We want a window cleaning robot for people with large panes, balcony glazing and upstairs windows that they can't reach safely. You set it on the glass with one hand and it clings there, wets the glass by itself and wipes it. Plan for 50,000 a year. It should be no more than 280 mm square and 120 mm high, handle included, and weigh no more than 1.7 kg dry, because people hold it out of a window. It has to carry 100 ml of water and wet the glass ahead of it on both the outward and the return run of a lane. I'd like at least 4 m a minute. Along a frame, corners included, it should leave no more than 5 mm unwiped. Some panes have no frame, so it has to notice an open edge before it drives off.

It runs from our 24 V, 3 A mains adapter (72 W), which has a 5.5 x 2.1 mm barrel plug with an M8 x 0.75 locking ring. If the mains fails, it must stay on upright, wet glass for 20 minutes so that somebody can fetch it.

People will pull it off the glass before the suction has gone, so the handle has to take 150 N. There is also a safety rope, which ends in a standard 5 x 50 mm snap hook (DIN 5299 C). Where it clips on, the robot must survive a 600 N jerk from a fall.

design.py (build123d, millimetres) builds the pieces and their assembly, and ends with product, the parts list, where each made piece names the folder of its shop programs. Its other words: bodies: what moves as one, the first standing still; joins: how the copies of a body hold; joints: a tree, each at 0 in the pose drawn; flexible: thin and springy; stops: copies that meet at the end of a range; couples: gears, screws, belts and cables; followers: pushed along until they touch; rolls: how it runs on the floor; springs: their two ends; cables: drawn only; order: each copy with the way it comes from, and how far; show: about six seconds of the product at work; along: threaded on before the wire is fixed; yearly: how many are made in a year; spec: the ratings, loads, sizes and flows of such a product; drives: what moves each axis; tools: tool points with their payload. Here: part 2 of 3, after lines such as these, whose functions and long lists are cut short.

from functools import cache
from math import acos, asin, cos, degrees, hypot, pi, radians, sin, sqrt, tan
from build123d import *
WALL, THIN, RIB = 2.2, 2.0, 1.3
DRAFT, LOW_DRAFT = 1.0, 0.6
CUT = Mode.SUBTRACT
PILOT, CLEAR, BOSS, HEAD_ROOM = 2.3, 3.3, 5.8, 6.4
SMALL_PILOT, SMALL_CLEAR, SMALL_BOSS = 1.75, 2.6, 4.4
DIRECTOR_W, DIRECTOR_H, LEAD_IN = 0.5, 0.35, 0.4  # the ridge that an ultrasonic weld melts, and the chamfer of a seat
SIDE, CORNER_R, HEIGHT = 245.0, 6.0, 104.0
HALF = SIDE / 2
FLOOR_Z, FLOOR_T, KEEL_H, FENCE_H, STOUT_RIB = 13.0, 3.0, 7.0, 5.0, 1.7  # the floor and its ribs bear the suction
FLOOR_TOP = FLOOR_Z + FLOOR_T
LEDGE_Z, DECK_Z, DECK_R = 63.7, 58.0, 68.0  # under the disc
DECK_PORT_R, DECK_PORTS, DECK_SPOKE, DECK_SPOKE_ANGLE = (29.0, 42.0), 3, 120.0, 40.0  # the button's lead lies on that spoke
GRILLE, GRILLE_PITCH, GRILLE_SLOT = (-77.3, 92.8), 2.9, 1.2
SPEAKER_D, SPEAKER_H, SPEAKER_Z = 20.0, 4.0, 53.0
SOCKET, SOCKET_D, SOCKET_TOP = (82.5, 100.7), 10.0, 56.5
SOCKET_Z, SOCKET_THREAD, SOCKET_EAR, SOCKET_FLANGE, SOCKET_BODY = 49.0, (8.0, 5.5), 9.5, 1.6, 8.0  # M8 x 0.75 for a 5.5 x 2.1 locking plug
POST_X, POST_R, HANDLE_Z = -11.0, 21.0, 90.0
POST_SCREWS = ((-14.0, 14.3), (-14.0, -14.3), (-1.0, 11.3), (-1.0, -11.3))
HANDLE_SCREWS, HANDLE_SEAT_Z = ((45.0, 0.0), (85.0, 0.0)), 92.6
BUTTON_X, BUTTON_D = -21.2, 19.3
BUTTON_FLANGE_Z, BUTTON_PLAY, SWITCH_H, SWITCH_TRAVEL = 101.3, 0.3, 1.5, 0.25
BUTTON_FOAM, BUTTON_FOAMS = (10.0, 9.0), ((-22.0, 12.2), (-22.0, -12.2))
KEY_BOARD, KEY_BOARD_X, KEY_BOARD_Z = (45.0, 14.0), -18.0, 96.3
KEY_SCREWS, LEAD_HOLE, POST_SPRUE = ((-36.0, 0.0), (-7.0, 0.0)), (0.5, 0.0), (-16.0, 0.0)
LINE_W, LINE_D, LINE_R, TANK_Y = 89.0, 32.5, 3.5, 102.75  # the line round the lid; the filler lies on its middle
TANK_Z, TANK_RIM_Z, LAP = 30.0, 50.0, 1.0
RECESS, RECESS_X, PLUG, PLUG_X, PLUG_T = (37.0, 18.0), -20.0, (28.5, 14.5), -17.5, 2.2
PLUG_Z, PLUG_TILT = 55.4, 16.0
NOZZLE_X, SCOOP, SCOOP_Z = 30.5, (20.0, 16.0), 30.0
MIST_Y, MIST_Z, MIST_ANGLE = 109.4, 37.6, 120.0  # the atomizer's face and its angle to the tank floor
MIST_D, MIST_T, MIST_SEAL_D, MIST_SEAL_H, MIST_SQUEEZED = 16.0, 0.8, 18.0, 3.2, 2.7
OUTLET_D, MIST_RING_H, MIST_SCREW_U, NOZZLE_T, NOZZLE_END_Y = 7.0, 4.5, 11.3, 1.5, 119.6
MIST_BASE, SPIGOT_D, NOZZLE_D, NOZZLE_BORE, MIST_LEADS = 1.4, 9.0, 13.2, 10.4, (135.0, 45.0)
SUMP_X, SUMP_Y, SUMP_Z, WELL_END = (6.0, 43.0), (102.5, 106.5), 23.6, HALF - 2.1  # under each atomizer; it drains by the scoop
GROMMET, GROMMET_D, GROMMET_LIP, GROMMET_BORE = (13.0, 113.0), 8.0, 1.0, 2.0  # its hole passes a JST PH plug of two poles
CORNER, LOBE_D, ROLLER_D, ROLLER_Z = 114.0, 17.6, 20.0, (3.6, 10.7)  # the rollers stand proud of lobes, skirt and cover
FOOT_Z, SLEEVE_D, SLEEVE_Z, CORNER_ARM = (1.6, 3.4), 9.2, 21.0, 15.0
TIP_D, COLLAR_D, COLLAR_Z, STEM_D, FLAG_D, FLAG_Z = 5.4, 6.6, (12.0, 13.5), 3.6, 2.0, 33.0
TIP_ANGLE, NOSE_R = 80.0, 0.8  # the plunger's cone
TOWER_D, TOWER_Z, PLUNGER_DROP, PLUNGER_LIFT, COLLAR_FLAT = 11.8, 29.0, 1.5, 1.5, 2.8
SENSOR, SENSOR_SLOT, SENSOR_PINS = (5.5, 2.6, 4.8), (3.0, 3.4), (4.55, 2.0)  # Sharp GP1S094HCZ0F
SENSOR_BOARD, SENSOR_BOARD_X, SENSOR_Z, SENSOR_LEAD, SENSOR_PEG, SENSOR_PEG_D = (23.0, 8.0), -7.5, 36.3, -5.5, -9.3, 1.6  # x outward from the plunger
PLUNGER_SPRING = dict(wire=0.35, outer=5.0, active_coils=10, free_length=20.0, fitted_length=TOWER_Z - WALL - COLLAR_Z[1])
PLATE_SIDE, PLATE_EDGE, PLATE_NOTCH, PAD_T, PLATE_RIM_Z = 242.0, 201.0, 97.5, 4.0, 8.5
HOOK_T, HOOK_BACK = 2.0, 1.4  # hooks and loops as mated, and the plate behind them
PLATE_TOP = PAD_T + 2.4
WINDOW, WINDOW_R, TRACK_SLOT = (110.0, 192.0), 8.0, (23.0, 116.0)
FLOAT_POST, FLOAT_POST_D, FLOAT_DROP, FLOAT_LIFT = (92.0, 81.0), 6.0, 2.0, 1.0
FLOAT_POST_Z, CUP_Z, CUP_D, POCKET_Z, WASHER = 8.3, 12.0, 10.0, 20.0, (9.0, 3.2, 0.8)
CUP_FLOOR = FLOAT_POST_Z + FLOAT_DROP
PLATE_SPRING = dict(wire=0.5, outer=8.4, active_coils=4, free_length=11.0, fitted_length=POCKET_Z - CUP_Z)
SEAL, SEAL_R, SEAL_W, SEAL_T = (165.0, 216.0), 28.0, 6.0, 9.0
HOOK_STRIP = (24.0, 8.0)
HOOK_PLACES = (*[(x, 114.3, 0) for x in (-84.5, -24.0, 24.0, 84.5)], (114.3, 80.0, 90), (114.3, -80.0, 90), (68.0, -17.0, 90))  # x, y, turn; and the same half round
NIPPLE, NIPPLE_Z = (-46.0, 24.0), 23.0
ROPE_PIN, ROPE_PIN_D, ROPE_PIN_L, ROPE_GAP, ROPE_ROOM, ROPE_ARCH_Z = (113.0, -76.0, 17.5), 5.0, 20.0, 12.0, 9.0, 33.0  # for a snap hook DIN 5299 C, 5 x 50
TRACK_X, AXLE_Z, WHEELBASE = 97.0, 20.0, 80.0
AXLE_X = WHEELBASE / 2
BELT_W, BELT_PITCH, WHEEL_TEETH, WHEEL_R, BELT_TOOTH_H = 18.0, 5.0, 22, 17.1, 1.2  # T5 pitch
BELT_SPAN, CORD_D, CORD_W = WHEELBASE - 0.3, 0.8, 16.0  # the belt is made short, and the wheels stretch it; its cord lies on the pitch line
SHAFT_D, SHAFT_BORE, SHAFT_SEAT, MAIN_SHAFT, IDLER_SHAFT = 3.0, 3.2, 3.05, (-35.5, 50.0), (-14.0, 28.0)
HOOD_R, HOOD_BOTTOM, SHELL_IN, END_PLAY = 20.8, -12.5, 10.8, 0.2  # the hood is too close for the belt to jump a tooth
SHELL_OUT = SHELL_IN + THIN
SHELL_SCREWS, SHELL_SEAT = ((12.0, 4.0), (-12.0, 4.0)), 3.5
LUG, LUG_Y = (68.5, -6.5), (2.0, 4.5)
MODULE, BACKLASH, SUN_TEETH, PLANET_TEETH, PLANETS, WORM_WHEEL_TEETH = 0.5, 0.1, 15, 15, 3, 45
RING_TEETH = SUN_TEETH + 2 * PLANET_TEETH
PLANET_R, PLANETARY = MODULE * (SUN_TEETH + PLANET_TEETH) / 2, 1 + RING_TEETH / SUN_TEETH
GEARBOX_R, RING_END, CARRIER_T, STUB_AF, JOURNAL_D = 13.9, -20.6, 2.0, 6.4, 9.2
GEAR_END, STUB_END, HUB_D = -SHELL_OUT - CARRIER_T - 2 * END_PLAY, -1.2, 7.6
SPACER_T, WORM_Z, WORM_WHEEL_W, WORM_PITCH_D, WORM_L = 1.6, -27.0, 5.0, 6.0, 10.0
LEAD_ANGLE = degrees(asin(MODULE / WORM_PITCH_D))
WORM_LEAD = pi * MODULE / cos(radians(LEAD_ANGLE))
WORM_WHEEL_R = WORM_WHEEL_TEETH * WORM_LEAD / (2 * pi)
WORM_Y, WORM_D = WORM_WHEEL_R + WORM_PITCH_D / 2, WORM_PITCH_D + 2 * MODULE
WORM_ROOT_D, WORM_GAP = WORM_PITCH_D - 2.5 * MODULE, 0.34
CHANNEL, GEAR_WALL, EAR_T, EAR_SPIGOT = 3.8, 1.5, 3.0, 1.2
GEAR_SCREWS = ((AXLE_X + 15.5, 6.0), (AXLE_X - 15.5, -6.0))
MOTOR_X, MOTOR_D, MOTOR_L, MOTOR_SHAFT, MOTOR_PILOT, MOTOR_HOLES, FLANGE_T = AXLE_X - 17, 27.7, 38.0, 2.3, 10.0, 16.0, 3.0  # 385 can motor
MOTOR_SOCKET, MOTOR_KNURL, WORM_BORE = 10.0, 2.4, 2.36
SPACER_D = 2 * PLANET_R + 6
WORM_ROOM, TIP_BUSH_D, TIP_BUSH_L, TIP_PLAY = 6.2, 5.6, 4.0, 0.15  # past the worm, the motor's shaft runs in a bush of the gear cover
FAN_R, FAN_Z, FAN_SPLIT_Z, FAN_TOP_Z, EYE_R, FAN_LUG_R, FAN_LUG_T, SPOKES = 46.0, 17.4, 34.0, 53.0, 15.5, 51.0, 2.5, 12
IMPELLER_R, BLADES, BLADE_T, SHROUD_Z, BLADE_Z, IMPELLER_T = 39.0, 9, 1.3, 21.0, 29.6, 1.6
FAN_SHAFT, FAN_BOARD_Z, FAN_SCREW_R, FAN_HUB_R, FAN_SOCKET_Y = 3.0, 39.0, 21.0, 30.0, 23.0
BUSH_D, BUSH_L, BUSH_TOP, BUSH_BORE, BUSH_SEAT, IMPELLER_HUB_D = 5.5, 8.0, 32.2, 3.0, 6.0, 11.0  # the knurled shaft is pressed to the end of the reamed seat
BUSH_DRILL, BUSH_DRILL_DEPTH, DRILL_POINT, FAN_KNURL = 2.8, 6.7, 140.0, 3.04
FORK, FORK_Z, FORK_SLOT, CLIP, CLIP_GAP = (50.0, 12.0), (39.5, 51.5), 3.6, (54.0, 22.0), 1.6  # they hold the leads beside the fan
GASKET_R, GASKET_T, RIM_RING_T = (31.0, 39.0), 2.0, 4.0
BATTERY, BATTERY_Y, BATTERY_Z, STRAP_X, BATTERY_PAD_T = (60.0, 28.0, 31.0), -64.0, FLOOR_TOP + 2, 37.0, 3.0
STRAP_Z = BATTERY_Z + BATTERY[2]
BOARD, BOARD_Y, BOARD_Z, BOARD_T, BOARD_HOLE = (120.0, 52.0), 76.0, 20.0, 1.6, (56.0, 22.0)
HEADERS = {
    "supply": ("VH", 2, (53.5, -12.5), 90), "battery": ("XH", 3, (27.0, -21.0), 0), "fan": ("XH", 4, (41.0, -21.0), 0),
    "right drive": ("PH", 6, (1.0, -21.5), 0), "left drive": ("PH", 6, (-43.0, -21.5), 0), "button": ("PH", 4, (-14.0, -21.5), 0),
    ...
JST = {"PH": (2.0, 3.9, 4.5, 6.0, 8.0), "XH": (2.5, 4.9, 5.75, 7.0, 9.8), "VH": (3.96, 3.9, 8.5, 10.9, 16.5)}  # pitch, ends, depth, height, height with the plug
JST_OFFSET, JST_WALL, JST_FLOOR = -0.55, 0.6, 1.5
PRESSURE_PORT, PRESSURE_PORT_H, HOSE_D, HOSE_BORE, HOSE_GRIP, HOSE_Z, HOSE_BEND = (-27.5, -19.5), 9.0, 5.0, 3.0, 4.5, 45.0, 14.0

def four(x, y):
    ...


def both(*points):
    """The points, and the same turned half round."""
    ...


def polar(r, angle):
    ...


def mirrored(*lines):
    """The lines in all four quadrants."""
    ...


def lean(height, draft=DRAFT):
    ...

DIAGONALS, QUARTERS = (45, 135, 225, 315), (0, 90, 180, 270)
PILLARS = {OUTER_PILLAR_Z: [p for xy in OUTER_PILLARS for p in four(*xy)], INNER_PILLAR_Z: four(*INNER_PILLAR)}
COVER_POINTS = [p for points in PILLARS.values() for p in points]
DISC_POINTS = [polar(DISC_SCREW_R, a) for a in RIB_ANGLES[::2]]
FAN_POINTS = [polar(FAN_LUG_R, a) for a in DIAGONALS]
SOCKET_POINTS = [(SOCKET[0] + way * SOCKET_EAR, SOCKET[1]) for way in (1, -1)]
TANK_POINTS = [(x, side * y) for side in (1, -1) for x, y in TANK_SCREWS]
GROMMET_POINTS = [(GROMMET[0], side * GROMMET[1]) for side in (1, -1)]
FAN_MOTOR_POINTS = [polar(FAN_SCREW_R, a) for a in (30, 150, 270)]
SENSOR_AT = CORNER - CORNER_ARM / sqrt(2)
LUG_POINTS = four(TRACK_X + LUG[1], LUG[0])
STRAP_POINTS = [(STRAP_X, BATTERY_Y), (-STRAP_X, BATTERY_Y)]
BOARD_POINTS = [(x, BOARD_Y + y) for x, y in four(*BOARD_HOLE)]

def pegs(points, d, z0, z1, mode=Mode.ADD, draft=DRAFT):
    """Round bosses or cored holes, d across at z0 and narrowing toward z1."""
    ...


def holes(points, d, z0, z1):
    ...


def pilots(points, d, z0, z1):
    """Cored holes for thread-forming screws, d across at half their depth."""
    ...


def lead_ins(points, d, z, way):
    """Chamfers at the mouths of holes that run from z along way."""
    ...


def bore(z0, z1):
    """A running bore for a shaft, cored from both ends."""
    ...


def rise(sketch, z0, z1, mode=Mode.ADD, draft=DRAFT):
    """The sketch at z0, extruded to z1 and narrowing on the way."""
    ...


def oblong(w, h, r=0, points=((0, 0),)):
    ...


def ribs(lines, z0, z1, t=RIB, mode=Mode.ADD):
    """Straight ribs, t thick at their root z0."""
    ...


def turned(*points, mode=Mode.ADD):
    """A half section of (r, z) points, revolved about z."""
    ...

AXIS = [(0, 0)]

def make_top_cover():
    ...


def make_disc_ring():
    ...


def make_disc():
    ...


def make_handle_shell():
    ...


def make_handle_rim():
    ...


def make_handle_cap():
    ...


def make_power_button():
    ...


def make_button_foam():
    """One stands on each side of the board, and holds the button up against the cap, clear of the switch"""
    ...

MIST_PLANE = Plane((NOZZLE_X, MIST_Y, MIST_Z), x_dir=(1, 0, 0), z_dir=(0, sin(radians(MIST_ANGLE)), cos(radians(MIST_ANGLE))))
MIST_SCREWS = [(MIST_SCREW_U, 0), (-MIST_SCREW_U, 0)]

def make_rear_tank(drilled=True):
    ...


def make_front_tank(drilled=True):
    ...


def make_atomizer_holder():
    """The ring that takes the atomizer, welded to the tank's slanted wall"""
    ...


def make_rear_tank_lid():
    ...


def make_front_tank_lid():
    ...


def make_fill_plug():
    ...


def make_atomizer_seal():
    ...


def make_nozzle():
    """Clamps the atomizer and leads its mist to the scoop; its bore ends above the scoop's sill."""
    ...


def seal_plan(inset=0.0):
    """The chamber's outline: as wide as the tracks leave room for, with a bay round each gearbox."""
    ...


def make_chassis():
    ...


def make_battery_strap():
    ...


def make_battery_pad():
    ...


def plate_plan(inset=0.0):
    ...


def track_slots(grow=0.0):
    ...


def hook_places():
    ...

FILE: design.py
def make_pad_plate():
    posts, (x, y) = four(*FLOAT_POST), FLOAT_POST
    with BuildPart() as plate:
        rise(plate_plan(), PAD_T, PLATE_RIM_Z)
        rise(plate_plan(1.8), PLATE_RIM_Z, PLATE_TOP, CUT, 0)
        ribs(mirrored(((x, y), (HALF - 2.5, y)), ((x, TRACK_SLOT[1] / 2 + 6), (x, HALF - 2.5))), PLATE_TOP, PLATE_RIM_Z, STOUT_RIB)
        rise(oblong(*(v + 0.8 + 2 * HOOK_BACK for v in HOOK_STRIP), 2 + HOOK_BACK, hook_places()), PLATE_TOP, PAD_T + HOOK_T + HOOK_BACK, draft=0)
        pegs(posts, CUP_D + 3.8, PLATE_TOP, CUP_Z)
        pegs(posts, CUP_D, PAD_T, CUP_FLOOR, CUT)
        holes(posts, FLOAT_POST_D + 0.5, CUP_FLOOR, CUP_Z)
        for cut in (oblong(*WINDOW, WINDOW_R), track_slots(), oblong(24, 18, 2, both((TRACK_X - 22, AXLE_X)))):
            rise(cut, PAD_T, PLATE_TOP, CUT, 0)
        holes(COVER_POINTS, HEAD_ROOM, PAD_T, PLATE_TOP)  # with the pad peeled off, a driver reaches the cover's screws
        rise(oblong(HOOK_STRIP[0] + 0.8, HOOK_STRIP[1] + 0.8, 2, hook_places()), PAD_T, PAD_T + HOOK_T, CUT, 0)
    return plate.part


def make_pad():
    with BuildPart() as pad:
        rise(plate_plan(), 0, PAD_T, draft=0)
        for cut in (oblong(*WINDOW, WINDOW_R), track_slots()):
            rise(cut, 0, PAD_T, CUT, 0)
    return pad.part


def make_chamber_seal():
    with BuildPart() as seal:
        rise(seal_plan(), 0, SEAL_T, draft=0)
        rise(seal_plan(SEAL_W), 0, SEAL_T, CUT, 0)
    return seal.part


def make_tape():
    """One half of a hook and loop strip"""
    with BuildPart() as tape:
        rise(oblong(*HOOK_STRIP, 2), 0, HOOK_T / 2, draft=0)
    return tape.part


# ---------------------------------------------------------------- corner units
def make_corner_holder():
    """The sleeve that carries the roller and guides the plunger, on a foot whose post is screwed to the chassis"""
    post, stop = [(-CORNER_ARM, 0)], COLLAR_Z[0] - PLUNGER_DROP
    with BuildPart() as holder:
        with BuildSketch(mode=Mode.PRIVATE) as foot:
            Circle(ROLLER_D / 2 - 0.8)
            with Locations((-CORNER_ARM / 2, 0)):
                SlotCenterToCenter(CORNER_ARM, HEAD_ROOM + 2.6)
        rise(foot.sketch, *FOOT_Z, draft=0)
        pegs(AXIS, SLEEVE_D + 0.25, FOOT_Z[1], SLEEVE_Z, draft=LOW_DRAFT)
        chamfer(holder.edges().sort_by(Axis.Z)[-1], 0.3)
        pegs(post, HEAD_ROOM + 2.6, FOOT_Z[1], FLOOR_Z, draft=LOW_DRAFT)
        pegs(AXIS, COLLAR_D + 0.55, SLEEVE_Z, stop, CUT, LOW_DRAFT)
        pegs(AXIS, TIP_D + 0.45, stop, FOOT_Z[0], CUT, LOW_DRAFT)
        pegs(post, HEAD_ROOM, FOOT_Z[0], FLOOR_Z - WALL, CUT, LOW_DRAFT)
        holes(post, CLEAR, FLOOR_Z - WALL, FLOOR_Z)
    return holder.part


def make_corner_roller():
    hub, rim = SLEEVE_D / 2 + 1.8, ROLLER_D / 2 - 1.8
    with BuildPart() as roller:
        pegs(AXIS, ROLLER_D, *ROLLER_Z[::-1])
        fillet(roller.edges().sort_by(Axis.Z)[0], 1.5)
        pegs(AXIS, SLEEVE_D + 0.55, *ROLLER_Z, CUT, LOW_DRAFT)
        turned((hub, ROLLER_Z[1]), (hub + 0.1, ROLLER_Z[0] + THIN), (rim - 0.1, ROLLER_Z[0] + THIN), (rim, ROLLER_Z[1]), mode=CUT)  # cored out
    return roller.part


def make_plunger():
    """Its cone is higher than its drop and the body's sag together, so it climbs back onto the glass when the robot backs off an edge"""
    shoulder, r = TOWER_Z - WALL - PLUNGER_LIFT, TIP_D / 2
    with BuildPart() as plunger:
        with BuildSketch(Plane.XZ):
            with BuildLine():
                flank = TangentArc((0, 0), Vector(0, NOSE_R) + polar(NOSE_R, -TIP_ANGLE / 2), tangent=(1, 0)) @ 1
                Polyline(flank, (r, flank.Y + (r - flank.X) / tan(radians(TIP_ANGLE / 2))), (r, COLLAR_Z[0]), (0, COLLAR_Z[0]), (0, 0))
            make_face()
        revolve(axis=Axis.Z)
        rise(oblong(r, r, 0, four(*[r / 2 + 0.9] * 2)), 4, COLLAR_Z[0] - 0.5, CUT, 0)  # flutes
        pegs(AXIS, COLLAR_D, *COLLAR_Z, draft=0)
        split(bisect_by=Plane.YZ.offset(COLLAR_FLAT), keep=Keep.BOTTOM)  # keeps the gate's scar off the sleeve
        pegs(AXIS, STEM_D, COLLAR_Z[1], shoulder, draft=0)
        pegs(AXIS, FLAG_D, shoulder, FLAG_Z, draft=0)
    return plunger.part


def make_spring(outer, wire, fitted_length, **_):
    with BuildPart() as spring:
        pegs(AXIS, outer, 0, fitted_length, draft=0)
        holes(AXIS, outer - 2 * wire, 0, fitted_length)
    return spring.part


def make_plunger_spring():
    return make_spring(**PLUNGER_SPRING)


def make_plate_spring():
    return make_spring(**PLATE_SPRING)


# ---------------------------------------------------------------- track module
def involute(teeth, tip=None, root=None, thicker=-BACKLASH / 2, module=MODULE, turn=0.0):
    """A 20 degree gear with a tooth on +x."""
    pitch = module * teeth / 2
    base, tip, root = pitch * cos(radians(20)), tip or pitch + MODULE, root or pitch - 1.25 * MODULE
    rolled = lambda r: tan(acos(base / r)) - acos(base / r)
    half = lambda r: degrees((pi * module / 2 + thicker) / (2 * pitch) + rolled(pitch) - rolled(max(r, base)))
    start, step, edges = max(base, root), 360 / teeth, []
    for a in (turn + k * step for k in range(teeth)):
        for s in (-1, 1):
            edges.append(Edge.make_three_point_arc(*[polar(r, a + s * half(r)) for r in (start, (start + tip) / 2, tip)]))
            if root < base:
                edges.append(Edge.make_line(polar(root, a + s * half(base)), polar(base, a + s * half(base))))
        edges.append(Edge.make_line(polar(tip, a - half(tip)), polar(tip, a + half(tip))))
        edges.append(Edge.make_line(polar(root, a + half(root)), polar(root, a + step - half(root))))
    return Face(Wire(edges))


def hood(r, bottom):
    with BuildSketch() as plan:
        SlotCenterToCenter(WHEELBASE, 2 * r)
        if bottom:
            split(bisect_by=Plane.XZ.offset(-bottom), keep=Keep.BOTTOM)
    return plan.sketch


AXLES = [(AXLE_X, 0), (-AXLE_X, 0)]
TIP_BUSH = Plane((AXLE_X + WORM_ROOM, WORM_Y, WORM_Z), z_dir=(1, 0, 0))


def half_shell(way):
    """One half of the belt housing, open toward the glass."""
    rise(hood(HOOD_R + THIN, HOOD_BOTTOM), 0, way * SHELL_OUT)
    rise(hood(HOOD_R, 0), 0, way * SHELL_IN, CUT)


def make_inner_shell():
    drive, idler, top = AXLES[:1], AXLES[1:], WORM_Y + CHANNEL
    with BuildPart() as shell:
        half_shell(-1)
        lugs = [[(s * x, sum(LUG_Y) / 2) for x in (AXLE_X + HOOD_R + 0.5, LUG[0] + 4.5)] for s in (1, -1)]
        ribs(lugs, 0, 2 * LUG[1] + 1.5, LUG_Y[1] - LUG_Y[0] + 2 * lean(LUG[1], LOW_DRAFT))
        # gearbox: ring gear, the hood over the worm, and the spigots of the gear cover
        pegs(drive, 2 * GEARBOX_R + 0.3, -SHELL_IN, RING_END)
        ribs([((MOTOR_X + FLANGE_T + 0.6, top + 0.75), (AXLE_X + 7.8, top + 0.75)), ((AXLE_X + 7, GEARBOX_R - 3), (AXLE_X + 7, top + 1.5))],
             -SHELL_OUT, RING_END, GEAR_WALL + 0.1)
        pegs(GEAR_SCREWS, SMALL_BOSS + 0.3, -SHELL_OUT, RING_END - EAR_SPIGOT)
        pitch = MODULE * RING_TEETH / 2
        rise(involute(RING_TEETH, pitch + 1.2 * MODULE, pitch - 0.7 * MODULE, BACKLASH / 2).moved(Location((AXLE_X, 0))), RING_END, -SHELL_OUT, CUT, 0)
        holes(drive, JOURNAL_D + 0.5, -SHELL_OUT, -SHELL_IN)
        pilots(GEAR_SCREWS, SMALL_PILOT, RING_END - EAR_SPIGOT, -SHELL_OUT)
        # the idler's shaft, and the screws of the outer shell
        pegs(idler, 7, -SHELL_OUT, IDLER_SHAFT[0] - 1.4)
        holes(idler, SHAFT_SEAT, -SHELL_IN, IDLER_SHAFT[0] - 0.2)
        lead_ins(idler, SHAFT_SEAT, -SHELL_IN, -1)
        pegs(SHELL_SCREWS, BOSS + 0.2, -SHELL_IN, EAR_SPIGOT)
        pilots(SHELL_SCREWS, PILOT, EAR_SPIGOT, -SHELL_IN)
        with Locations(*[(s * LUG[0], sum(LUG_Y) / 2, LUG[1]) for s in (1, -1)]):
            Cylinder(CLEAR / 2, LUG_Y[1] - LUG_Y[0] + 1, rotation=(90, 0, 0), mode=CUT)
    return shell.part


def make_outer_shell():
    with BuildPart() as shell:
        half_shell(1)
        for axle, (start, length) in zip(AXLES, (MAIN_SHAFT, IDLER_SHAFT)):
            pegs([axle], 7, SHELL_OUT, start + length + 1.4)
            holes([axle], SHAFT_SEAT, SHELL_IN, start + length + 0.2)
        lead_ins(AXLES, SHAFT_SEAT, SHELL_IN, 1)
        pegs(SHELL_SCREWS, HEAD_ROOM + 3.4, SHELL_IN, 0)
        pegs(SHELL_SCREWS, HEAD_ROOM + 0.2, SHELL_OUT, SHELL_SEAT, CUT)
        holes(SHELL_SCREWS, BOSS - 0.05, 0, EAR_SPIGOT)
        holes(SHELL_SCREWS, CLEAR, 0, SHELL_SEAT)
    return shell.part


def make_gear_cover():
    """Houses worm and worm wheel in a fill of grease, carries the motor on its flange, and bears the tip of its shaft."""
    drive, end, face = AXLES[:1], WORM_Z - CHANNEL, MOTOR_X + FLANGE_T
    channel = lambda grow, start: oblong(AXLE_X + WORM_ROOM + grow - start, 2 * (CHANNEL + grow), 0, [((AXLE_X + WORM_ROOM + grow + start) / 2, WORM_Y)])
    with BuildPart() as cover:
        with BuildSketch(Plane.YZ.offset(MOTOR_X)):
            with Locations((WORM_Y, WORM_Z)):
                RectangleRounded(17, MOTOR_HOLES + 6.4, 6)
        extrude(amount=FLANGE_T + 0.2)
        for way in (1, -1):  # draft on the face under the screw heads
            split(bisect_by=Plane((face + 0.1, 0, RING_END), z_dir=(1, 0, way * lean(1, LOW_DRAFT))), keep=Keep.BOTTOM)
        pegs(drive, 2 * GEARBOX_R, RING_END, end - GEAR_WALL)
        rise(channel(GEAR_WALL + 0.1, face - 1), RING_END, end - GEAR_WALL, draft=LOW_DRAFT)
        pegs(GEAR_SCREWS, SMALL_BOSS + 3, RING_END, RING_END - EAR_T, draft=0)
        pegs(drive, 7, end - GEAR_WALL, MAIN_SHAFT[0] - 1.4)
        with Locations(TIP_BUSH.offset(TIP_BUSH_L / 2)):
            Cone(TIP_BUSH_D / 2, TIP_BUSH_D / 2 - lean(TIP_BUSH_L), TIP_BUSH_L)
        pegs(drive, 2 * (GEARBOX_R - GEAR_WALL), RING_END, end, CUT)
        rise(channel(0.1, face + 0.1), RING_END, end, CUT, LOW_DRAFT)
        rise(oblong(4, 5.4, 0, [(AXLE_X + 7, WORM_Y)]), RING_END, RING_END - 1.1, CUT, 0)  # way for the motor's screw
        pegs(drive, 6, end, WORM_Z - WORM_WHEEL_W / 2 - END_PLAY, draft=0)
        holes(drive, SHAFT_SEAT, WORM_Z, MAIN_SHAFT[0] - 0.2)
        lead_ins(drive, SHAFT_SEAT, WORM_Z - WORM_WHEEL_W / 2 - END_PLAY, -1)
        with Locations(TIP_BUSH.offset(TIP_BUSH_L / 2)):
            Cylinder((MOTOR_SHAFT + TIP_PLAY) / 2, TIP_BUSH_L + 1, mode=CUT)
        holes(GEAR_SCREWS, SMALL_BOSS + 0.15, RING_END, RING_END - EAR_SPIGOT)
        holes(GEAR_SCREWS, SMALL_CLEAR, RING_END, RING_END - EAR_T)
        with Locations(Plane.YZ.offset(MOTOR_X)):
            for z, d, depth in ((0, MOTOR_PILOT + 0.1, 2), (0, 2 * CHANNEL - 0.2, FLANGE_T + 0.3), (MOTOR_HOLES / 2, 2.7, FLANGE_T + 0.2),
                                (-MOTOR_HOLES / 2, 2.7, FLANGE_T + 0.2)):
                with Locations((WORM_Y, WORM_Z + z)):
                    Cylinder(d / 2, depth, align=(Align.CENTER, Align.CENTER, Align.MIN), mode=CUT)
    return cover.part


def make_worm():
    """Single start, right hand, module 0.5; it is pressed onto the motor's knurled shaft."""
    flank = lean(WORM_D / 2 + 0.1 - WORM_ROOT_D / 2, 20)
    with BuildSketch(Plane.XZ) as groove:
        Polygon((WORM_ROOT_D / 2, -WORM_GAP / 2), (WORM_D / 2 + 0.1, -WORM_GAP / 2 - flank), (WORM_D / 2 + 0.1, WORM_GAP / 2 + flank),
                (WORM_ROOT_D / 2, WORM_GAP / 2), align=None)
    turn = Solid.sweep(groove.sketch.face(), Wire([Edge.make_helix(WORM_LEAD, WORM_LEAD, WORM_PITCH_D / 2)]), is_frenet=True)
    with BuildPart() as worm:
        Cylinder(WORM_D / 2, WORM_L, rotation=(0, 0, 90))
        for k in range(-4, 4):
            add(turn.moved(Location((0, 0, k * WORM_LEAD))), mode=CUT)
        Cylinder(WORM_BORE / 2, WORM_L, mode=CUT)
    return worm.part


def make_worm_wheel(toothed=True):
    """The helical wheel and, in one piece with it, the sun."""
    low, high, hub = WORM_Z - WORM_WHEEL_W / 2, WORM_Z + WORM_WHEEL_W / 2, RING_END - SPACER_T - END_PLAY
    twist, tip = degrees(lean(WORM_WHEEL_W / 2, LEAD_ANGLE) / WORM_WHEEL_R), MODULE * (SUN_TEETH / 2 + 1)
    with BuildPart() as wheel:
        if toothed:
            loft([involute(WORM_WHEEL_TEETH, module=WORM_LEAD / pi, turn=way * twist).moved(Location((0, 0, z))) for z,
                  way in ((low, -1), (high, 1))], ruled=True)
        else:
            pegs(AXIS, 2 * (WORM_WHEEL_R + MODULE), high, low, draft=LOW_DRAFT)
        for z, way in ((low, 1), (high, -1)):
            turned((3.4, z), (8.8, z), (8.6, z + way * 1.4), (3.6, z + way * 1.4), mode=CUT)
        rise(involute(SUN_TEETH, turn=90), hub, GEAR_END, draft=0)
        turned((tip - 1, GEAR_END), (tip + 0.5, GEAR_END), (tip + 0.5, GEAR_END - 1), mode=CUT)  # leads the sun into the planets
        pegs(AXIS, 10.4, high - 1.4, hub)
        bore(low, GEAR_END)
    return wheel.part


PLANET_POINTS = [polar(PLANET_R, 360 * k / PLANETS) for k in range(PLANETS)]


def make_spacer():
    """Pressed onto the carrier's pins, it keeps the planets on them."""
    with BuildPart() as spacer:
        pegs(AXIS, SPACER_D, RING_END - SPACER_T, RING_END, draft=0)
        holes(PLANET_POINTS, SHAFT_D - 0.15, RING_END - SPACER_T, RING_END)
        holes(AXIS, MODULE * (SUN_TEETH + 2) + 0.5, RING_END - SPACER_T, RING_END)
    return spacer.part


def make_planet(drilled=True):
    with BuildPart() as planet:
        rise(involute(PLANET_TEETH), RING_END + END_PLAY, GEAR_END, draft=0)
        holes(AXIS, SHAFT_BORE, RING_END, GEAR_END - (0 if drilled else 1))
    return planet.part


def make_planet_carrier():
    disc = -SHELL_OUT - END_PLAY
    with BuildPart() as carrier:
        pegs(AXIS, 2 * PLANET_R + 5, disc, disc - CARRIER_T, draft=0)
        pegs(PLANET_POINTS, SHAFT_D + 0.05, disc - CARRIER_T, RING_END - SPACER_T, draft=LOW_DRAFT)
        chamfer(carrier.edges().group_by(Axis.Z)[0], 0.3)
        pegs(AXIS, JOURNAL_D, disc, -SHELL_IN + END_PLAY, draft=0)
        rise(oblong(STUB_AF, STUB_AF, 0.6), -SHELL_IN + END_PLAY, STUB_END, draft=LOW_DRAFT)
        bore(disc - CARRIER_T, STUB_END)
    return carrier.part


def belt_tooth(root, tip, height):
    """A tooth that points to -x from the wheel's rim at x = 0."""
    flank = [(0.5, root / 2), (-0.3, root / 2), (-height, tip / 2)]
    return flank + [(x, -y) for x, y in reversed(flank)]


def pulley(grow):
    with BuildSketch() as plan:
        Circle(WHEEL_R + grow)
        with PolarLocations(WHEEL_R + grow, WHEEL_TEETH, start_angle=90):
            Polygon(*belt_tooth(2.9 - 2 * grow, 2.0 - 2 * grow, BELT_TOOTH_H + 0.25), align=None, mode=CUT)
    return plan.face()


def track_wheel(hub_d):
    """A toothed rim with one flange, a web and a hub."""
    end, rim = SHELL_IN - END_PLAY, BELT_W / 2 + 0.3
    loft([pulley(grow).moved(Location((0, 0, z))) for grow, z in ((0.1, -rim), (-0.1, rim))], ruled=True)
    pegs(AXIS, 2 * WHEEL_R + 2.6, -rim, -rim - 1, draft=0)
    for way, d in ((1, HUB_D), (-1, hub_d)):
        pegs(AXIS, 2 * WHEEL_R - 6.2, way * end, way * THIN / 2, CUT)
        pegs(AXIS, d, way * THIN / 2, way * end)


def make_drive_wheel():
    with BuildPart() as wheel:
        track_wheel(11.4)
        rise(oblong(STUB_AF + 0.1, STUB_AF + 0.1, 0.6), -SHELL_IN + END_PLAY, -THIN / 2, CUT, LOW_DRAFT)
        bore(-THIN / 2, SHELL_IN - END_PLAY)
    return wheel.part


def make_idler():
    with BuildPart() as wheel:
        track_wheel(HUB_D)
        bore(END_PLAY - SHELL_IN, SHELL_IN - END_PLAY)
    return wheel.part


def make_track_cord():
    with BuildPart() as cord:
        with BuildSketch(Plane.XY.offset(-CORD_W / 2)):
            SlotCenterToCenter(BELT_SPAN, 2 * (WHEEL_R + CORD_D))
            SlotCenterToCenter(BELT_SPAN, 2 * WHEEL_R, mode=CUT)
        extrude(amount=CORD_W)
    return cord.part


def make_track_belt():
    straight = round(WHEELBASE / BELT_PITCH)
    places = [Location((BELT_SPAN * (0.5 - k / straight), 0), 90) for k in range(straight)]
    places += [Location((-BELT_SPAN / 2, 0), 90 + 360 * k / WHEEL_TEETH) for k in range(WHEEL_TEETH // 2)]
    places += [Location((0, 0), 180) * p for p in places]
    with BuildPart() as belt:
        with BuildSketch(Plane.XY.offset(-BELT_W / 2)):
            SlotCenterToCenter(BELT_SPAN, 2 * AXLE_Z)
            SlotCenterToCenter(BELT_SPAN, 2 * WHEEL_R, mode=CUT)
            with Locations(*places):
                with Locations((WHEEL_R, 0)):
                    Polygon(*belt_tooth(2.5, 1.6, BELT_TOOTH_H), align=None)
                with Locations((AXLE_Z, 0)):
                    Rectangle(1.4, 1.2, mode=CUT)  # tread
        extrude(amount=BELT_W)
        add(make_track_cord(), mode=CUT)
    return belt.part


# ---------------------------------------------------------------- fan
def fan_lugs(z0, z1):
    with BuildSketch() as lugs:
        with PolarLocations(FAN_LUG_R - 2, 4, start_angle=45):
            SlotCenterToCenter(4, 8)
        Circle(FAN_R - 1, mode=CUT)
    rise(lugs.sketch, z0, z1, draft=0)
    holes(FAN_POINTS, CLEAR, z0, z1)


def make_fan_housing():
    with BuildPart() as housing:
        pegs(AXIS, 2 * FAN_R, FAN_SPLIT_Z, FAN_Z)
        fillet(housing.edges().sort_by(Axis.Z)[0], 4)
        fan_lugs(FAN_SPLIT_Z, FAN_SPLIT_Z - FAN_LUG_T)
        with BuildPart(mode=CUT) as room:
            pegs(AXIS, 2 * (FAN_R - THIN), FAN_SPLIT_Z, FAN_Z + THIN)
            fillet(room.edges().sort_by(Axis.Z)[0], 2)
        holes(AXIS, 2 * EYE_R, FAN_Z, FAN_Z + THIN)
    return housing.part

def make_fan_carrier():
    plate, spoke_top = FAN_SPLIT_Z + THIN, FAN_SPLIT_Z + 10
    with BuildPart() as carrier:
        pegs(AXIS, 2 * FAN_R, FAN_SPLIT_Z, FAN_TOP_Z, draft=LOW_DRAFT)
        ribs(mirrored(((FAN_R - 3, FORK[1]), (FORK[0] + FORK_SLOT / 2 + 2.4, FORK[1]))), FAN_SPLIT_Z, FORK_Z[1], THIN)
        rise(oblong(FORK_SLOT + 0.4, 2 * THIN, 0, four(*FORK)), *FORK_Z[::-1], CUT)
        pegs(AXIS, 2 * (FAN_R - THIN) + 0.1, FAN_TOP_Z, plate, CUT, LOW_DRAFT)
        pegs(AXIS, 2 * (FAN_R - THIN) - 0.2, FAN_SPLIT_Z, FAN_SPLIT_Z - 1, draft=0)
        holes(AXIS, 2 * (FAN_R - THIN) - 2.6, FAN_SPLIT_Z - 1, plate)
        fan_lugs(FAN_SPLIT_Z, FAN_SPLIT_Z + FAN_LUG_T)
        ribs([(polar(FAN_HUB_R - 1, a), polar(FAN_R - 1, a)) for a in (360 * (k + 0.5) / SPOKES for k in range(SPOKES))], FAN_SPLIT_Z, spoke_top, 1.6)
        pegs(AXIS, 2 * FAN_HUB_R, FAN_SPLIT_Z, spoke_top)
        pegs(AXIS, 2 * FAN_HUB_R - 3.4, spoke_top, plate, CUT)
        pegs(FAN_MOTOR_POINTS, SMALL_BOSS + 0.4, plate, FAN_BOARD_Z)
        pilots(FAN_MOTOR_POINTS, SMALL_PILOT, FAN_SPLIT_Z, FAN_BOARD_Z)
        holes(AXIS, 10.1, FAN_SPLIT_Z, plate)
        rise(oblong(5, 22, 0, [(0, FAN_R - 9)]), FAN_TOP_Z, FAN_BOARD_Z + 2.5, CUT)  # way for the lead
    return carrier.part


def blades(t):
    """Backward-curved, from the eye to the rim."""
    with BuildSketch() as plan:
        with PolarLocations(0, BLADES):
            SlotArc(Edge.make_three_point_arc(polar(EYE_R + 3.2, 0), polar(28, 32), polar(IMPELLER_R - 1.7, 58)), t)
    return plan.sketch


def make_impeller_bush():
    """Knurled, and moulded into the impeller: the brass takes the press fit of the motor's shaft."""
    r, drill, seat, point = BUSH_BORE / 2, BUSH_DRILL / 2, BUSH_TOP - BUSH_SEAT, BUSH_TOP - BUSH_DRILL_DEPTH
    with BuildPart() as bush:
        pegs(AXIS, BUSH_D, BUSH_TOP, BUSH_TOP - BUSH_L, draft=0)
        turned((0, BUSH_TOP), (r, BUSH_TOP), (r, seat), (drill, seat), (drill, point), (0, point - drill / tan(radians(DRILL_POINT / 2))), mode=CUT)
        lead_ins(AXIS, BUSH_BORE, BUSH_TOP, -1)
    return bush.part


def make_impeller():
    hub, nose, back, tips = IMPELLER_HUB_D / 2, BUSH_TOP - BUSH_L, BLADE_Z + IMPELLER_T, SHROUD_Z + IMPELLER_T - 0.4
    with BuildPart() as impeller:
        pegs(AXIS, 2 * IMPELLER_R, BLADE_Z, back, draft=0)
        rise(blades(BLADE_T + 0.15), BLADE_Z, tips, draft=LOW_DRAFT)
        rise(blades(DIRECTOR_W), tips, tips - DIRECTOR_H, draft=30)
        turned((0, nose), (hub - 0.6, nose), (hub, BLADE_Z), (hub, BUSH_TOP), (0, BUSH_TOP))
        turned((IMPELLER_R - 2.5, back), (IMPELLER_R - 0.5, back), (IMPELLER_R - 0.7, BUSH_TOP), (IMPELLER_R - 2.3, BUSH_TOP))  # trimmed to balance it
        holes(AXIS, BUSH_D, nose, BUSH_TOP)
    return impeller.part


def make_impeller_shroud():
    top, collar = SHROUD_Z + IMPELLER_T, FAN_Z + THIN + 0.7
    with BuildPart() as shroud:
        turned((EYE_R, collar), (EYE_R + 1.5, collar), (EYE_R + 1.5, SHROUD_Z), (IMPELLER_R, SHROUD_Z), (IMPELLER_R, top), (EYE_R + 1, top), (EYE_R, top - 1))
        rise(blades(BLADE_T + 0.15), top, top - 0.4, CUT, 0)
    return shroud.part


def make_fan_rim_ring():
    """Stuck under the cover's deck; the carrier's rim squeezes it by 30%."""
    return make_ring(2 * (FAN_R + 2), 2 * DECK_PORT_R[1], RIM_RING_T)


def make_fan_gasket():
    return make_ring(2 * GASKET_R[1], 2 * GASKET_R[0], GASKET_T)


# ---------------------------------------------------------------- boards
def make_main_board():
    with BuildPart() as board:
        rise(oblong(*BOARD, 2), 0, BOARD_T, draft=0)
        holes(four(*BOARD_HOLE), 2.7, 0, BOARD_T)
        series, _, (x, y), _ = HEADERS["supply"]
        holes([(x, y + way * JST[series][0] / 2) for way in (1, -1)], 1.7, 0, BOARD_T)
    return board.part


def make_button_board():
    with BuildPart() as board:
        rise(oblong(*KEY_BOARD, 2), 0, BOARD_T, draft=0)
        holes([(x - KEY_BOARD_X, y) for x, y in KEY_SCREWS], 2.7, 0, BOARD_T)
    return board.part


def make_sensor_board():
    with BuildPart() as board:
        rise(oblong(*SENSOR_BOARD, 2), 0, BOARD_T, draft=0)
        holes([(-CORNER_ARM - SENSOR_BOARD_X, 0)], 3.2, 0, BOARD_T)
        holes([(SENSOR_PEG - SENSOR_BOARD_X, 0)], SENSOR_PEG_D, 0, BOARD_T)
    return board.part


# ---------------------------------------------------------------- bought parts
def make_screw(d, length, head_d, head_h, point):
    with BuildPart() as screw:
        turned((0, -length), (d / 2 - point[1], -length), (d / 2, -length + point[0]), (d / 2, 0), (head_d / 2, 0), (head_d / 2, 0.55 * head_h),
               (0.33 * head_d, head_h), (0, head_h))
        for size in ((0.45 * head_d, 0.12 * head_d), (0.12 * head_d, 0.45 * head_d)):
            rise(oblong(*size), head_h, head_h / 2, CUT, 0)
    return screw.part


def make_ring(outer, bore, height):
    with BuildPart() as ring:
        pegs(AXIS, outer, 0, height, draft=0)
        holes(AXIS, bore, 0, height)
    return ring.part


def make_pin(d, length):
    with BuildPart() as pin:
        pegs(AXIS, d, 0, length, draft=0)
        chamfer(pin.edges().filter_by(GeomType.CIRCLE), 0.3)
    return pin.part


def make_drive_motor():
    """385 can motor with its encoder board; the shaft points to +z from the face at z = 0."""
    with BuildPart() as motor:
        pegs(AXIS, MOTOR_D, -MOTOR_L, 0, draft=0)
        fillet(motor.edges().filter_by(GeomType.CIRCLE), 1)
        pegs(AXIS, MOTOR_PILOT, 0, 1.8, draft=0)
        pegs(AXIS, MOTOR_PILOT, -MOTOR_L, -MOTOR_L - 2, draft=0)
        pegs(AXIS, MOTOR_D - 1, -MOTOR_L - 2, -MOTOR_L - 3.6, draft=0)
        rise(oblong(4, 13, 0, [(MOTOR_SOCKET, 0)]), -MOTOR_L - 3.6, -MOTOR_L - 8, draft=0)
        holes(AXIS, MOTOR_SHAFT + 0.05, 2, -MOTOR_L - 4)
        holes([(0, MOTOR_HOLES / 2), (0, -MOTOR_HOLES / 2)], 2.5, 0, -4.5)
    return motor.part


def make_drive_rotor():
    worm = AXLE_X - MOTOR_X
    with BuildPart() as rotor:
        pegs(AXIS, MOTOR_SHAFT, -MOTOR_L - 8, worm + WORM_ROOM + TIP_BUSH_L, draft=0)
        chamfer(rotor.edges().sort_by(Axis.Z)[-1], LEAD_IN)
        pegs(AXIS, MOTOR_KNURL, worm - WORM_L / 2 + 1, worm + WORM_L / 2 - 1, draft=0)
        pegs(AXIS, 14, -MOTOR_L - 4.6, -MOTOR_L - 8, draft=0)  # the encoder's magnet
    return rotor.part


def make_fan_stator():
    """Driver board, bearing tube and wound stator."""
    with BuildPart() as stator:
        pegs(AXIS, 50, FAN_BOARD_Z, FAN_BOARD_Z + BOARD_T, draft=0)
        pegs(AXIS, 10, FAN_SPLIT_Z - 1, FAN_BOARD_Z + 13, draft=0)
        pegs(AXIS, 25, FAN_BOARD_Z + 4, FAN_BOARD_Z + 12, draft=0)
        rise(oblong(11, 5, 0, [(0, FAN_SOCKET_Y - 2.5)]), FAN_BOARD_Z + BOARD_T, FAN_BOARD_Z + 7, draft=0)
        holes(AXIS, FAN_SHAFT + 0.05, 0, HEIGHT)
        holes(FAN_MOTOR_POINTS, SMALL_CLEAR, FAN_BOARD_Z, FAN_BOARD_Z + BOARD_T)
    return stator.part


def make_fan_rotor():
    top = FAN_BOARD_Z + 15
    with BuildPart() as rotor:
        pegs(AXIS, 31, FAN_BOARD_Z + 2.8, top, draft=0)
        fillet(rotor.edges().sort_by(Axis.Z)[-1], 1)
        holes(AXIS, 25.8, FAN_BOARD_Z, FAN_BOARD_Z + 13.2)
        pegs(AXIS, 7, top, top + 0.6, draft=0)
        pegs(AXIS, FAN_SHAFT, BUSH_TOP - BUSH_SEAT, top, draft=0)
        pegs(AXIS, FAN_KNURL, BUSH_TOP - BUSH_SEAT + 2, BUSH_TOP - 1, draft=0)
    return rotor.part


def make_edge_sensor():
    """A forked light barrier; on the glass the plunger's flag stands in the fork."""
    with BuildPart() as sensor:
        rise(oblong(*SENSOR[:2]), 0, SENSOR[2], draft=0)
        rise(oblong(SENSOR_SLOT[0], SENSOR[1]), SENSOR[2], SENSOR[2] - SENSOR_SLOT[1], CUT, 0)
    return sensor.part


def make_battery():
    with BuildPart() as battery:
        rise(oblong(*BATTERY[:2], 3), 0, BATTERY[2], draft=0)
    return battery.part


def make_atomizer():
    with BuildPart() as atomizer:
        pegs(AXIS, MIST_D, 0, MIST_T, draft=0)
        holes(AXIS, 7.6, MIST_T, 0.15)  # the piezo ring leaves the mesh free
    return atomizer.part


def make_speaker():
    with BuildPart() as speaker:
        turned((0, -SPEAKER_H), (5.5, -SPEAKER_H), (5.5, -2.4), (SPEAKER_D / 2, -2.4), (SPEAKER_D / 2, 0), (8.6, 0), (4, -1), (0, -0.5))
    return speaker.part


def make_socket():
    """It is screwed on from inside; the plug's collar goes onto its threaded nose."""
    (d, thread), top, tail = SOCKET_THREAD, SOCKET_TOP - SOCKET_Z, -SOCKET_FLANGE - SOCKET_BODY
    with BuildPart() as socket:
        rise(oblong(2 * SOCKET_EAR + 5.4, SOCKET_D + 3, 5), -SOCKET_FLANGE, 0, draft=0)
        turned((0, tail), (4.5, tail), (4.5, 0), (SOCKET_D / 2 + 0.15, 0), (SOCKET_D / 2 + 0.15, top - thread), (d / 2, top - thread), (d / 2, top), (0, top))
        turned((1.05, top - 9), (2.85, top - 9), (2.85, top), (1.05, top), mode=CUT)
        holes(AXIS, 2.2, top - 2, top)
        holes([(SOCKET_EAR, 0), (-SOCKET_EAR, 0)], SMALL_CLEAR, -SOCKET_FLANGE, 0)
    return socket.part


def make_grommet():
    """It sits on the atomizer's lead, and is pulled into the sump's floor after the plug"""
    r, lip, bore_r = GROMMET_D / 2, GROMMET_D / 2 + GROMMET_LIP, GROMMET_BORE / 2
    with BuildPart() as grommet:
        turned((bore_r, GROMMET_LIP), (lip, GROMMET_LIP), (lip, 0), (r, 0), (r, -THIN), (lip, -THIN), (r, -THIN - GROMMET_LIP), (bore_r, -THIN - GROMMET_LIP))
    return grommet.part


def make_header(series, poles):
    """A shrouded JST header with the slot that keys its plug."""
    pitch, ends, depth, height, _ = JST[series]
    length = (poles - 1) * pitch + ends
    with BuildPart() as header:
        rise(oblong(length, depth), 0, height, draft=0)
        rise(oblong(length - 2 * JST_WALL, depth - 2 * JST_WALL), JST_FLOOR, height, CUT, 0)
        rise(oblong(length - ends, depth / 2, 0, [(0, depth / 4)]), JST_FLOOR, height, CUT, 0)
    return header.part


def make_plug(series, poles):
    pitch, ends, depth, height, top = JST[series]
    length = (poles - 1) * pitch + ends
    with BuildPart() as plug:
        rise(oblong(length - 2 * JST_WALL, depth - 2 * JST_WALL), JST_FLOOR, top, draft=0)
        rise(oblong(length - ends - 0.2, depth / 2, 0, [(0, depth / 4)]), JST_FLOOR + 1, top, draft=0)
        rise(oblong(length, depth), top - 1, top, draft=0)
    return plug.part


def make_pressure_sensor():
    with BuildPart() as sensor:
        rise(oblong(7, 7), 0, 3.2, draft=0)
        pegs(AXIS, HOSE_BORE + 0.3, 3.2, PRESSURE_PORT_H, draft=0)
        holes(AXIS, 1.2, 2, PRESSURE_PORT_H)
    return sensor.part


def make_pressure_hose():
    """From the nipple on the chassis to the sensor's port."""
    port = (PRESSURE_PORT[0], BOARD_Y + PRESSURE_PORT[1])
    with BuildPart() as hose:
        with BuildLine() as way:
            FilletPolyline((*NIPPLE, NIPPLE_Z - HOSE_GRIP), (*NIPPLE, HOSE_Z), (*port, HOSE_Z),
                           (*port, BOARD_Z + BOARD_T + PRESSURE_PORT_H - HOSE_GRIP), radius=HOSE_BEND)
        with BuildSketch(Plane((*NIPPLE, NIPPLE_Z - HOSE_GRIP))):
            Circle(HOSE_D / 2)
            Circle(HOSE_BORE / 2, mode=CUT)
        sweep(path=way.wire())
    return hose.part


def make_switch():
    with BuildPart() as switch:
        rise(oblong(5.2, 5.2, 0.5), 0, SWITCH_H - 0.5, draft=0)
        holes(AXIS, 2.1, SWITCH_H, 0.3)
    return switch.part


def make_switch_stem():
    with BuildPart() as stem:
        pegs(AXIS, 2, 0.3 + SWITCH_TRAVEL, SWITCH_H, draft=0)
    return stem.part


# ---------------------------------------------------------------- places
def up(points, z):
    return [Location((x, y, z)) for x, y in points]


def down(points, z):
    return [Location((x, y, z), (180, 0, 0)) for x, y in points]


HALF_TURN = Location((0, 0, 0), (0, 0, 180))
RIGHT = Plane((TRACK_X, 0, AXLE_Z), x_dir=(0, 1, 0), z_dir=(1, 0, 0)).location
MODULES = (RIGHT, HALF_TURN * RIGHT)
DRIVE, IDLE = Location((AXLE_X, 0, 0)), Location((-AXLE_X, 0, 0))
MOTOR = Plane((MOTOR_X, WORM_Y, WORM_Z), x_dir=(0, 1, 0), z_dir=(1, 0, 0)).location
CORNERS = [Location((x, y, 0), (0, 0, a)) for (x, y), a in zip(four(CORNER, CORNER), DIAGONALS)]
MISTS = (MIST_PLANE.location, Plane((NOZZLE_X, -MIST_Y, MIST_Z), x_dir=(-1, 0, 0), z_dir=(0, -MIST_PLANE.z_dir.Y, MIST_PLANE.z_dir.Z)).location)
SWITCH_AT = Location((BUTTON_X, 0, KEY_BOARD_Z + BOARD_T))


def on_board(point, height=0.0):
    return Vector(point[0], BOARD_Y + point[1], BOARD_Z + BOARD_T + height)


def header_place(name):
    *_, point, turn = HEADERS[name]
    return Location(on_board(point), (0, 0, turn)) * Location((0, JST_OFFSET, 0))


def header_places(*kind):
    return [header_place(name) for name, header in HEADERS.items() if header[:2] == kind]


def in_modules(*places):
    return [module * place for module in MODULES for place in places]


# Screws by the job that they do, in the order of their copies
SCREW_JOBS = {
    "Screw": {
        "shells": in_modules(*up(SHELL_SCREWS, SHELL_SEAT)),
        "holders": down(four(SENSOR_AT, SENSOR_AT), FLOOR_Z - WALL),
        "sensors": up(four(SENSOR_AT, SENSOR_AT), SENSOR_Z + BOARD_T),
        "lugs": up(LUG_POINTS, AXLE_Z + LUG_Y[1]),
        "strap": up(STRAP_POINTS, STRAP_Z + THIN),
        "tanks": down(TANK_POINTS, TANK_Z - WALL),
        "handle": down(HANDLE_SCREWS, HANDLE_SEAT_Z),
        "disc": down(DISC_POINTS, DECK_Z - WALL),
        "cover": [place for z, points in PILLARS.items() for place in down(points, z - WALL)],
        "plate": down(four(*FLOAT_POST), FLOAT_POST_Z - WASHER[2]),
    },
    "Long screw": {"fan": up(FAN_POINTS, FAN_SPLIT_Z + FAN_LUG_T), "post": down(POST_SCREWS, HANDLE_Z - 2.4)},
    "Small screw": {
        "gear covers": in_modules(*down(GEAR_SCREWS, RING_END - EAR_T)),
        "fan motor": up(FAN_MOTOR_POINTS, FAN_BOARD_Z + BOARD_T),
        "board": up(BOARD_POINTS, BOARD_Z + BOARD_T),
        "nozzles": [mist * place for mist in MISTS for place in up(MIST_SCREWS, MIST_RING_H + NOZZLE_T)],
        "button board": up(KEY_SCREWS, KEY_BOARD_Z + BOARD_T),
        "socket": down(SOCKET_POINTS, SOCKET_Z - SOCKET_FLANGE),
    },
    "Motor screw": {"motors": in_modules(*[MOTOR * Location((0, z, FLANGE_T + 0.1 - lean(WORM_Z + z - RING_END, LOW_DRAFT))) for z in (MOTOR_HOLES / 2, -MOTOR_HOLES / 2)])},
}


def screw_places(kind):
    return [place for places in SCREW_JOBS[kind].values() for place in places]


def screws(job):
    """The names of the copies that do this job."""
    kind = next(kind for kind, jobs in SCREW_JOBS.items() if job in jobs)
    jobs = [name for name, places in SCREW_JOBS[kind].items() for _ in places]
    return [f"{kind}-{k}" for k, name in enumerate(jobs, 1) if name == job]


def at(places, piece):
    return [place * piece for place in places]


if __name__ == "__main__":
    HOME, tape = Location(), make_tape()
    assembly = Compound(children=[
        HOME * make_chassis(),  # Chassis-1
        HOME * make_top_cover(),  # Top cover-1
        HOME * make_disc_ring(),  # Disc ring-1
        HOME * make_disc(),  # Disc-1
        HOME * make_handle_shell(),  # Handle shell-1
        HOME * make_handle_rim(),  # Handle rim-1
        HOME * make_handle_cap(),  # Handle cap-1
        Location((BUTTON_X, 0, 0)) * make_power_button(),  # Power button-1
        Location((KEY_BOARD_X, 0, KEY_BOARD_Z)) * make_button_board(),  # Button board-1
        *at(up(BUTTON_FOAMS, HANDLE_Z + WALL), make_button_foam()),  # Button foam
        SWITCH_AT * make_switch(),  # Switch-1
        SWITCH_AT * make_switch_stem(),  # Switch stem-1
        Location((*GRILLE, SPEAKER_Z)) * make_speaker(),  # Speaker-1
        Location((*SOCKET, SOCKET_Z)) * make_socket(),  # DC socket-1
        *at(up(GROMMET_POINTS, SUMP_Z), make_grommet()),  # Grommet
        HOME * make_rear_tank(),  # Rear tank-1
        HOME * make_front_tank(),  # Front tank-1
        HOME * make_rear_tank_lid(),  # Rear tank lid-1
        HOME * make_front_tank_lid(),  # Front tank lid-1
        *at([Location((PLUG_X, TANK_Y, PLUG_Z)), Location((PLUG_X, -TANK_Y, PLUG_Z)) * HALF_TURN], make_fill_plug()),  # Fill plug
        *at(MISTS, make_atomizer_holder()),  # Atomizer holder
        *at([mist * Location((0, 0, 0), (0, 0, a - 90)) for mist, a in zip(MISTS, MIST_LEADS)], make_atomizer_seal()),  # Atomizer seal
        *at([mist * Location((0, 0, (MIST_SQUEEZED - MIST_T) / 2)) for mist in MISTS], make_atomizer()),  # Atomizer
        *at(MISTS, make_nozzle()),  # Nozzle
        *at(MODULES, make_inner_shell()),  # Inner shell
        *at(MODULES, make_outer_shell()),  # Outer shell
        *at(MODULES, make_gear_cover()),  # Gear cover
        *at(MODULES, make_track_belt()),  # Track belt
        *at(MODULES, make_track_cord()),  # Track cord
        *at(in_modules(DRIVE), make_drive_wheel()),  # Drive wheel
        *at(in_modules(IDLE * Location((0, 0, 0), (180, 0, 0))), make_idler()),  # Idler
        *at(in_modules(DRIVE), make_planet_carrier()),  # Planet carrier
        *at(in_modules(*[DRIVE * place for place in up(PLANET_POINTS, 0)]), make_planet()),  # Planet
        *at(in_modules(DRIVE), make_spacer()),  # Spacer
        *at(in_modules(DRIVE * Location((0, 0, 0), (0, 0, -90))), make_worm_wheel()),  # Worm wheel
        *at(in_modules(MOTOR * Location((0, 0, AXLE_X - MOTOR_X))), make_worm()),  # Worm
        *at(in_modules(MOTOR), make_drive_motor()),  # Drive motor
        *at(in_modules(MOTOR), make_drive_rotor()),  # Drive rotor
        *at(in_modules(DRIVE * Location((0, 0, MAIN_SHAFT[0]))), make_pin(SHAFT_D, MAIN_SHAFT[1])),  # Main shaft
        *at(in_modules(IDLE * Location((0, 0, IDLER_SHAFT[0]))), make_pin(SHAFT_D, IDLER_SHAFT[1])),  # Idler shaft
        Location((0, 0, FLOOR_TOP)) * make_fan_gasket(),  # Fan gasket-1
        HOME * make_fan_housing(),  # Fan housing-1
        HOME * make_fan_carrier(),  # Fan carrier-1
        Location((0, 0, DECK_Z - WALL - RIM_RING_T)) * make_fan_rim_ring(),  # Fan rim ring-1
        HOME * make_fan_stator(),  # Fan stator-1
        HOME * make_fan_rotor(),  # Fan rotor-1
        HOME * make_impeller(),  # Impeller-1
        HOME * make_impeller_bush(),  # Impeller bush-1
        HOME * make_impeller_shroud(),  # Impeller shroud-1
        Location((0, BOARD_Y, BOARD_Z)) * make_main_board(),  # Main board-1
        *at(header_places("VH", 2), make_header("VH", 2)),  # Header VH2
        *at(header_places("VH", 2), make_plug("VH", 2)),  # Plug VH2
        *at(header_places("XH", 3), make_header("XH", 3)),  # Header XH3
        *at(header_places("XH", 3), make_plug("XH", 3)),  # Plug XH3
        *at(header_places("XH", 4), make_header("XH", 4)),  # Header XH4
        *at(header_places("XH", 4), make_plug("XH", 4)),  # Plug XH4
        *at(header_places("PH", 2), make_header("PH", 2)),  # Header PH2
        *at(header_places("PH", 2), make_plug("PH", 2)),  # Plug PH2
        *at(header_places("PH", 3), make_header("PH", 3)),  # Header PH3
        *at(header_places("PH", 3), make_plug("PH", 3)),  # Plug PH3
        *at(header_places("PH", 4), make_header("PH", 4)),  # Header PH4
        *at(header_places("PH", 4), make_plug("PH", 4)),  # Plug PH4
        *at(header_places("PH", 6), make_header("PH", 6)),  # Header PH6
        *at(header_places("PH", 6), make_plug("PH", 6)),  # Plug PH6
        Location(on_board(PRESSURE_PORT)) * make_pressure_sensor(),  # Pressure sensor-1
        HOME * make_pressure_hose(),  # Pressure hose-1
        Location((0, BATTERY_Y, FLOOR_TOP)) * make_battery_pad(),  # Battery pad-1
        Location((0, BATTERY_Y, BATTERY_Z)) * make_battery(),  # Battery-1
        Location((0, BATTERY_Y, STRAP_Z)) * make_battery_strap(),  # Battery strap-1
        Location(ROPE_PIN, (90, 0, 0)) * Location((0, 0, -ROPE_PIN_L / 2)) * make_pin(ROPE_PIN_D, ROPE_PIN_L),  # Rope pin-1
        *at(CORNERS, make_corner_holder()),  # Corner holder
        *at(CORNERS, make_corner_roller()),  # Corner roller
        *at(CORNERS, make_plunger()),  # Plunger
        *at(up(four(CORNER, CORNER), COLLAR_Z[1]), make_plunger_spring()),  # Plunger spring
        *at([corner * down([(SENSOR_BOARD_X, 0)], SENSOR_Z + BOARD_T)[0] for corner in CORNERS], make_sensor_board()),  # Sensor board
        *at([corner * down(AXIS, SENSOR_Z)[0] for corner in CORNERS], make_edge_sensor()),  # Edge sensor
        Location((0, 0, FLOOR_Z - SEAL_T)) * make_chamber_seal(),  # Chamber seal-1
        HOME * make_pad_plate(),  # Pad plate-1
        *at(up(four(*FLOAT_POST), CUP_Z), make_plate_spring()),  # Plate spring
        *at(up(four(*FLOAT_POST), FLOAT_POST_Z - WASHER[2]), make_ring(*WASHER)),  # Washer
        *at([Location((0, 0, PAD_T + HOOK_T / 2)) * place for place in hook_places()], tape),  # Hook strip
        *at([Location((0, 0, PAD_T)) * place for place in hook_places()], tape),  # Loop strip
        HOME * make_pad(),  # Pad-1
        *at(screw_places("Screw"), make_screw(2.9, 9.5, 5.5, 2.4, (2.3, 1.15))),  # Screw
        *at(screw_places("Long screw"), make_screw(2.9, 13, 5.5, 2.4, (2.3, 1.15))),  # Long screw
        *at(screw_places("Small screw"), make_screw(2.2, 6.5, 4.2, 1.8, (1.75, 0.9))),  # Small screw
        *at(screw_places("Motor screw"), make_screw(2.5, 6, 5, 2.1, (0.3, 0.3))),  # Motor screw
    ])


# ---------------------------------------------------------------- the product
def copies(name, count):
    return [f"{name}-{k}" for k in range(1, count + 1)]


def made(material, finish, *names):
    return {name: {"folder": name.lower().replace(" ", "_"), "material": material, "finish": finish} for name in names}


UP, DOWN = [0, 0, 1], [0, 0, -1]
TRACKS = ((1, "right", 1), (2, "left", -1))  # copy, name, side
CONNECTORS = sorted({header[:2] for header in HEADERS.values()})
SOCKETS, PLUGS = ([copy for kind in CONNECTORS for copy in copies(f"{part} {kind[0]}{kind[1]}", len(header_places(*kind)))] for part in ("Header", "Plug"))
STRIPS = 2 * len(HOOK_PLACES)
GEAR_RATIO = WORM_WHEEL_TEETH * PLANETARY
MOTOR_RPM, FAN_RPM = 7200, 19500
DRIVE_MOTOR = "brushed DC motor 28 x 38, 24 V 6 W 7200 rpm, long knurled shaft in a ball bearing, with Hall encoder and suppression capacitors"
FAN_MOTOR = "brushless outrunner motor 31 x 13, 1500 rpm/V, 45 W 19500 rpm, knurled shaft, with speed-controlled driver board for 12 to 26 V and tacho encoder output"
TACT_SWITCH = "tact switch 5.2 x 5.2 x 1.5, 5.2 N, with return spring"
HOOK_AND_LOOP = "hook and loop fastener strip 24 x 8"


def put(names, way=None, travel=30, **more):
    step = {"put": [names] if isinstance(names, str) else list(names), **more}
    return {**step, "from": list(way), "travel": travel} if way else step


def planets(k):
    return copies("Planet", 2 * PLANETS)[PLANETS * (k - 1):PLANETS * k]


def pair(job, k):
    return screws(job)[2 * k - 2:2 * k]
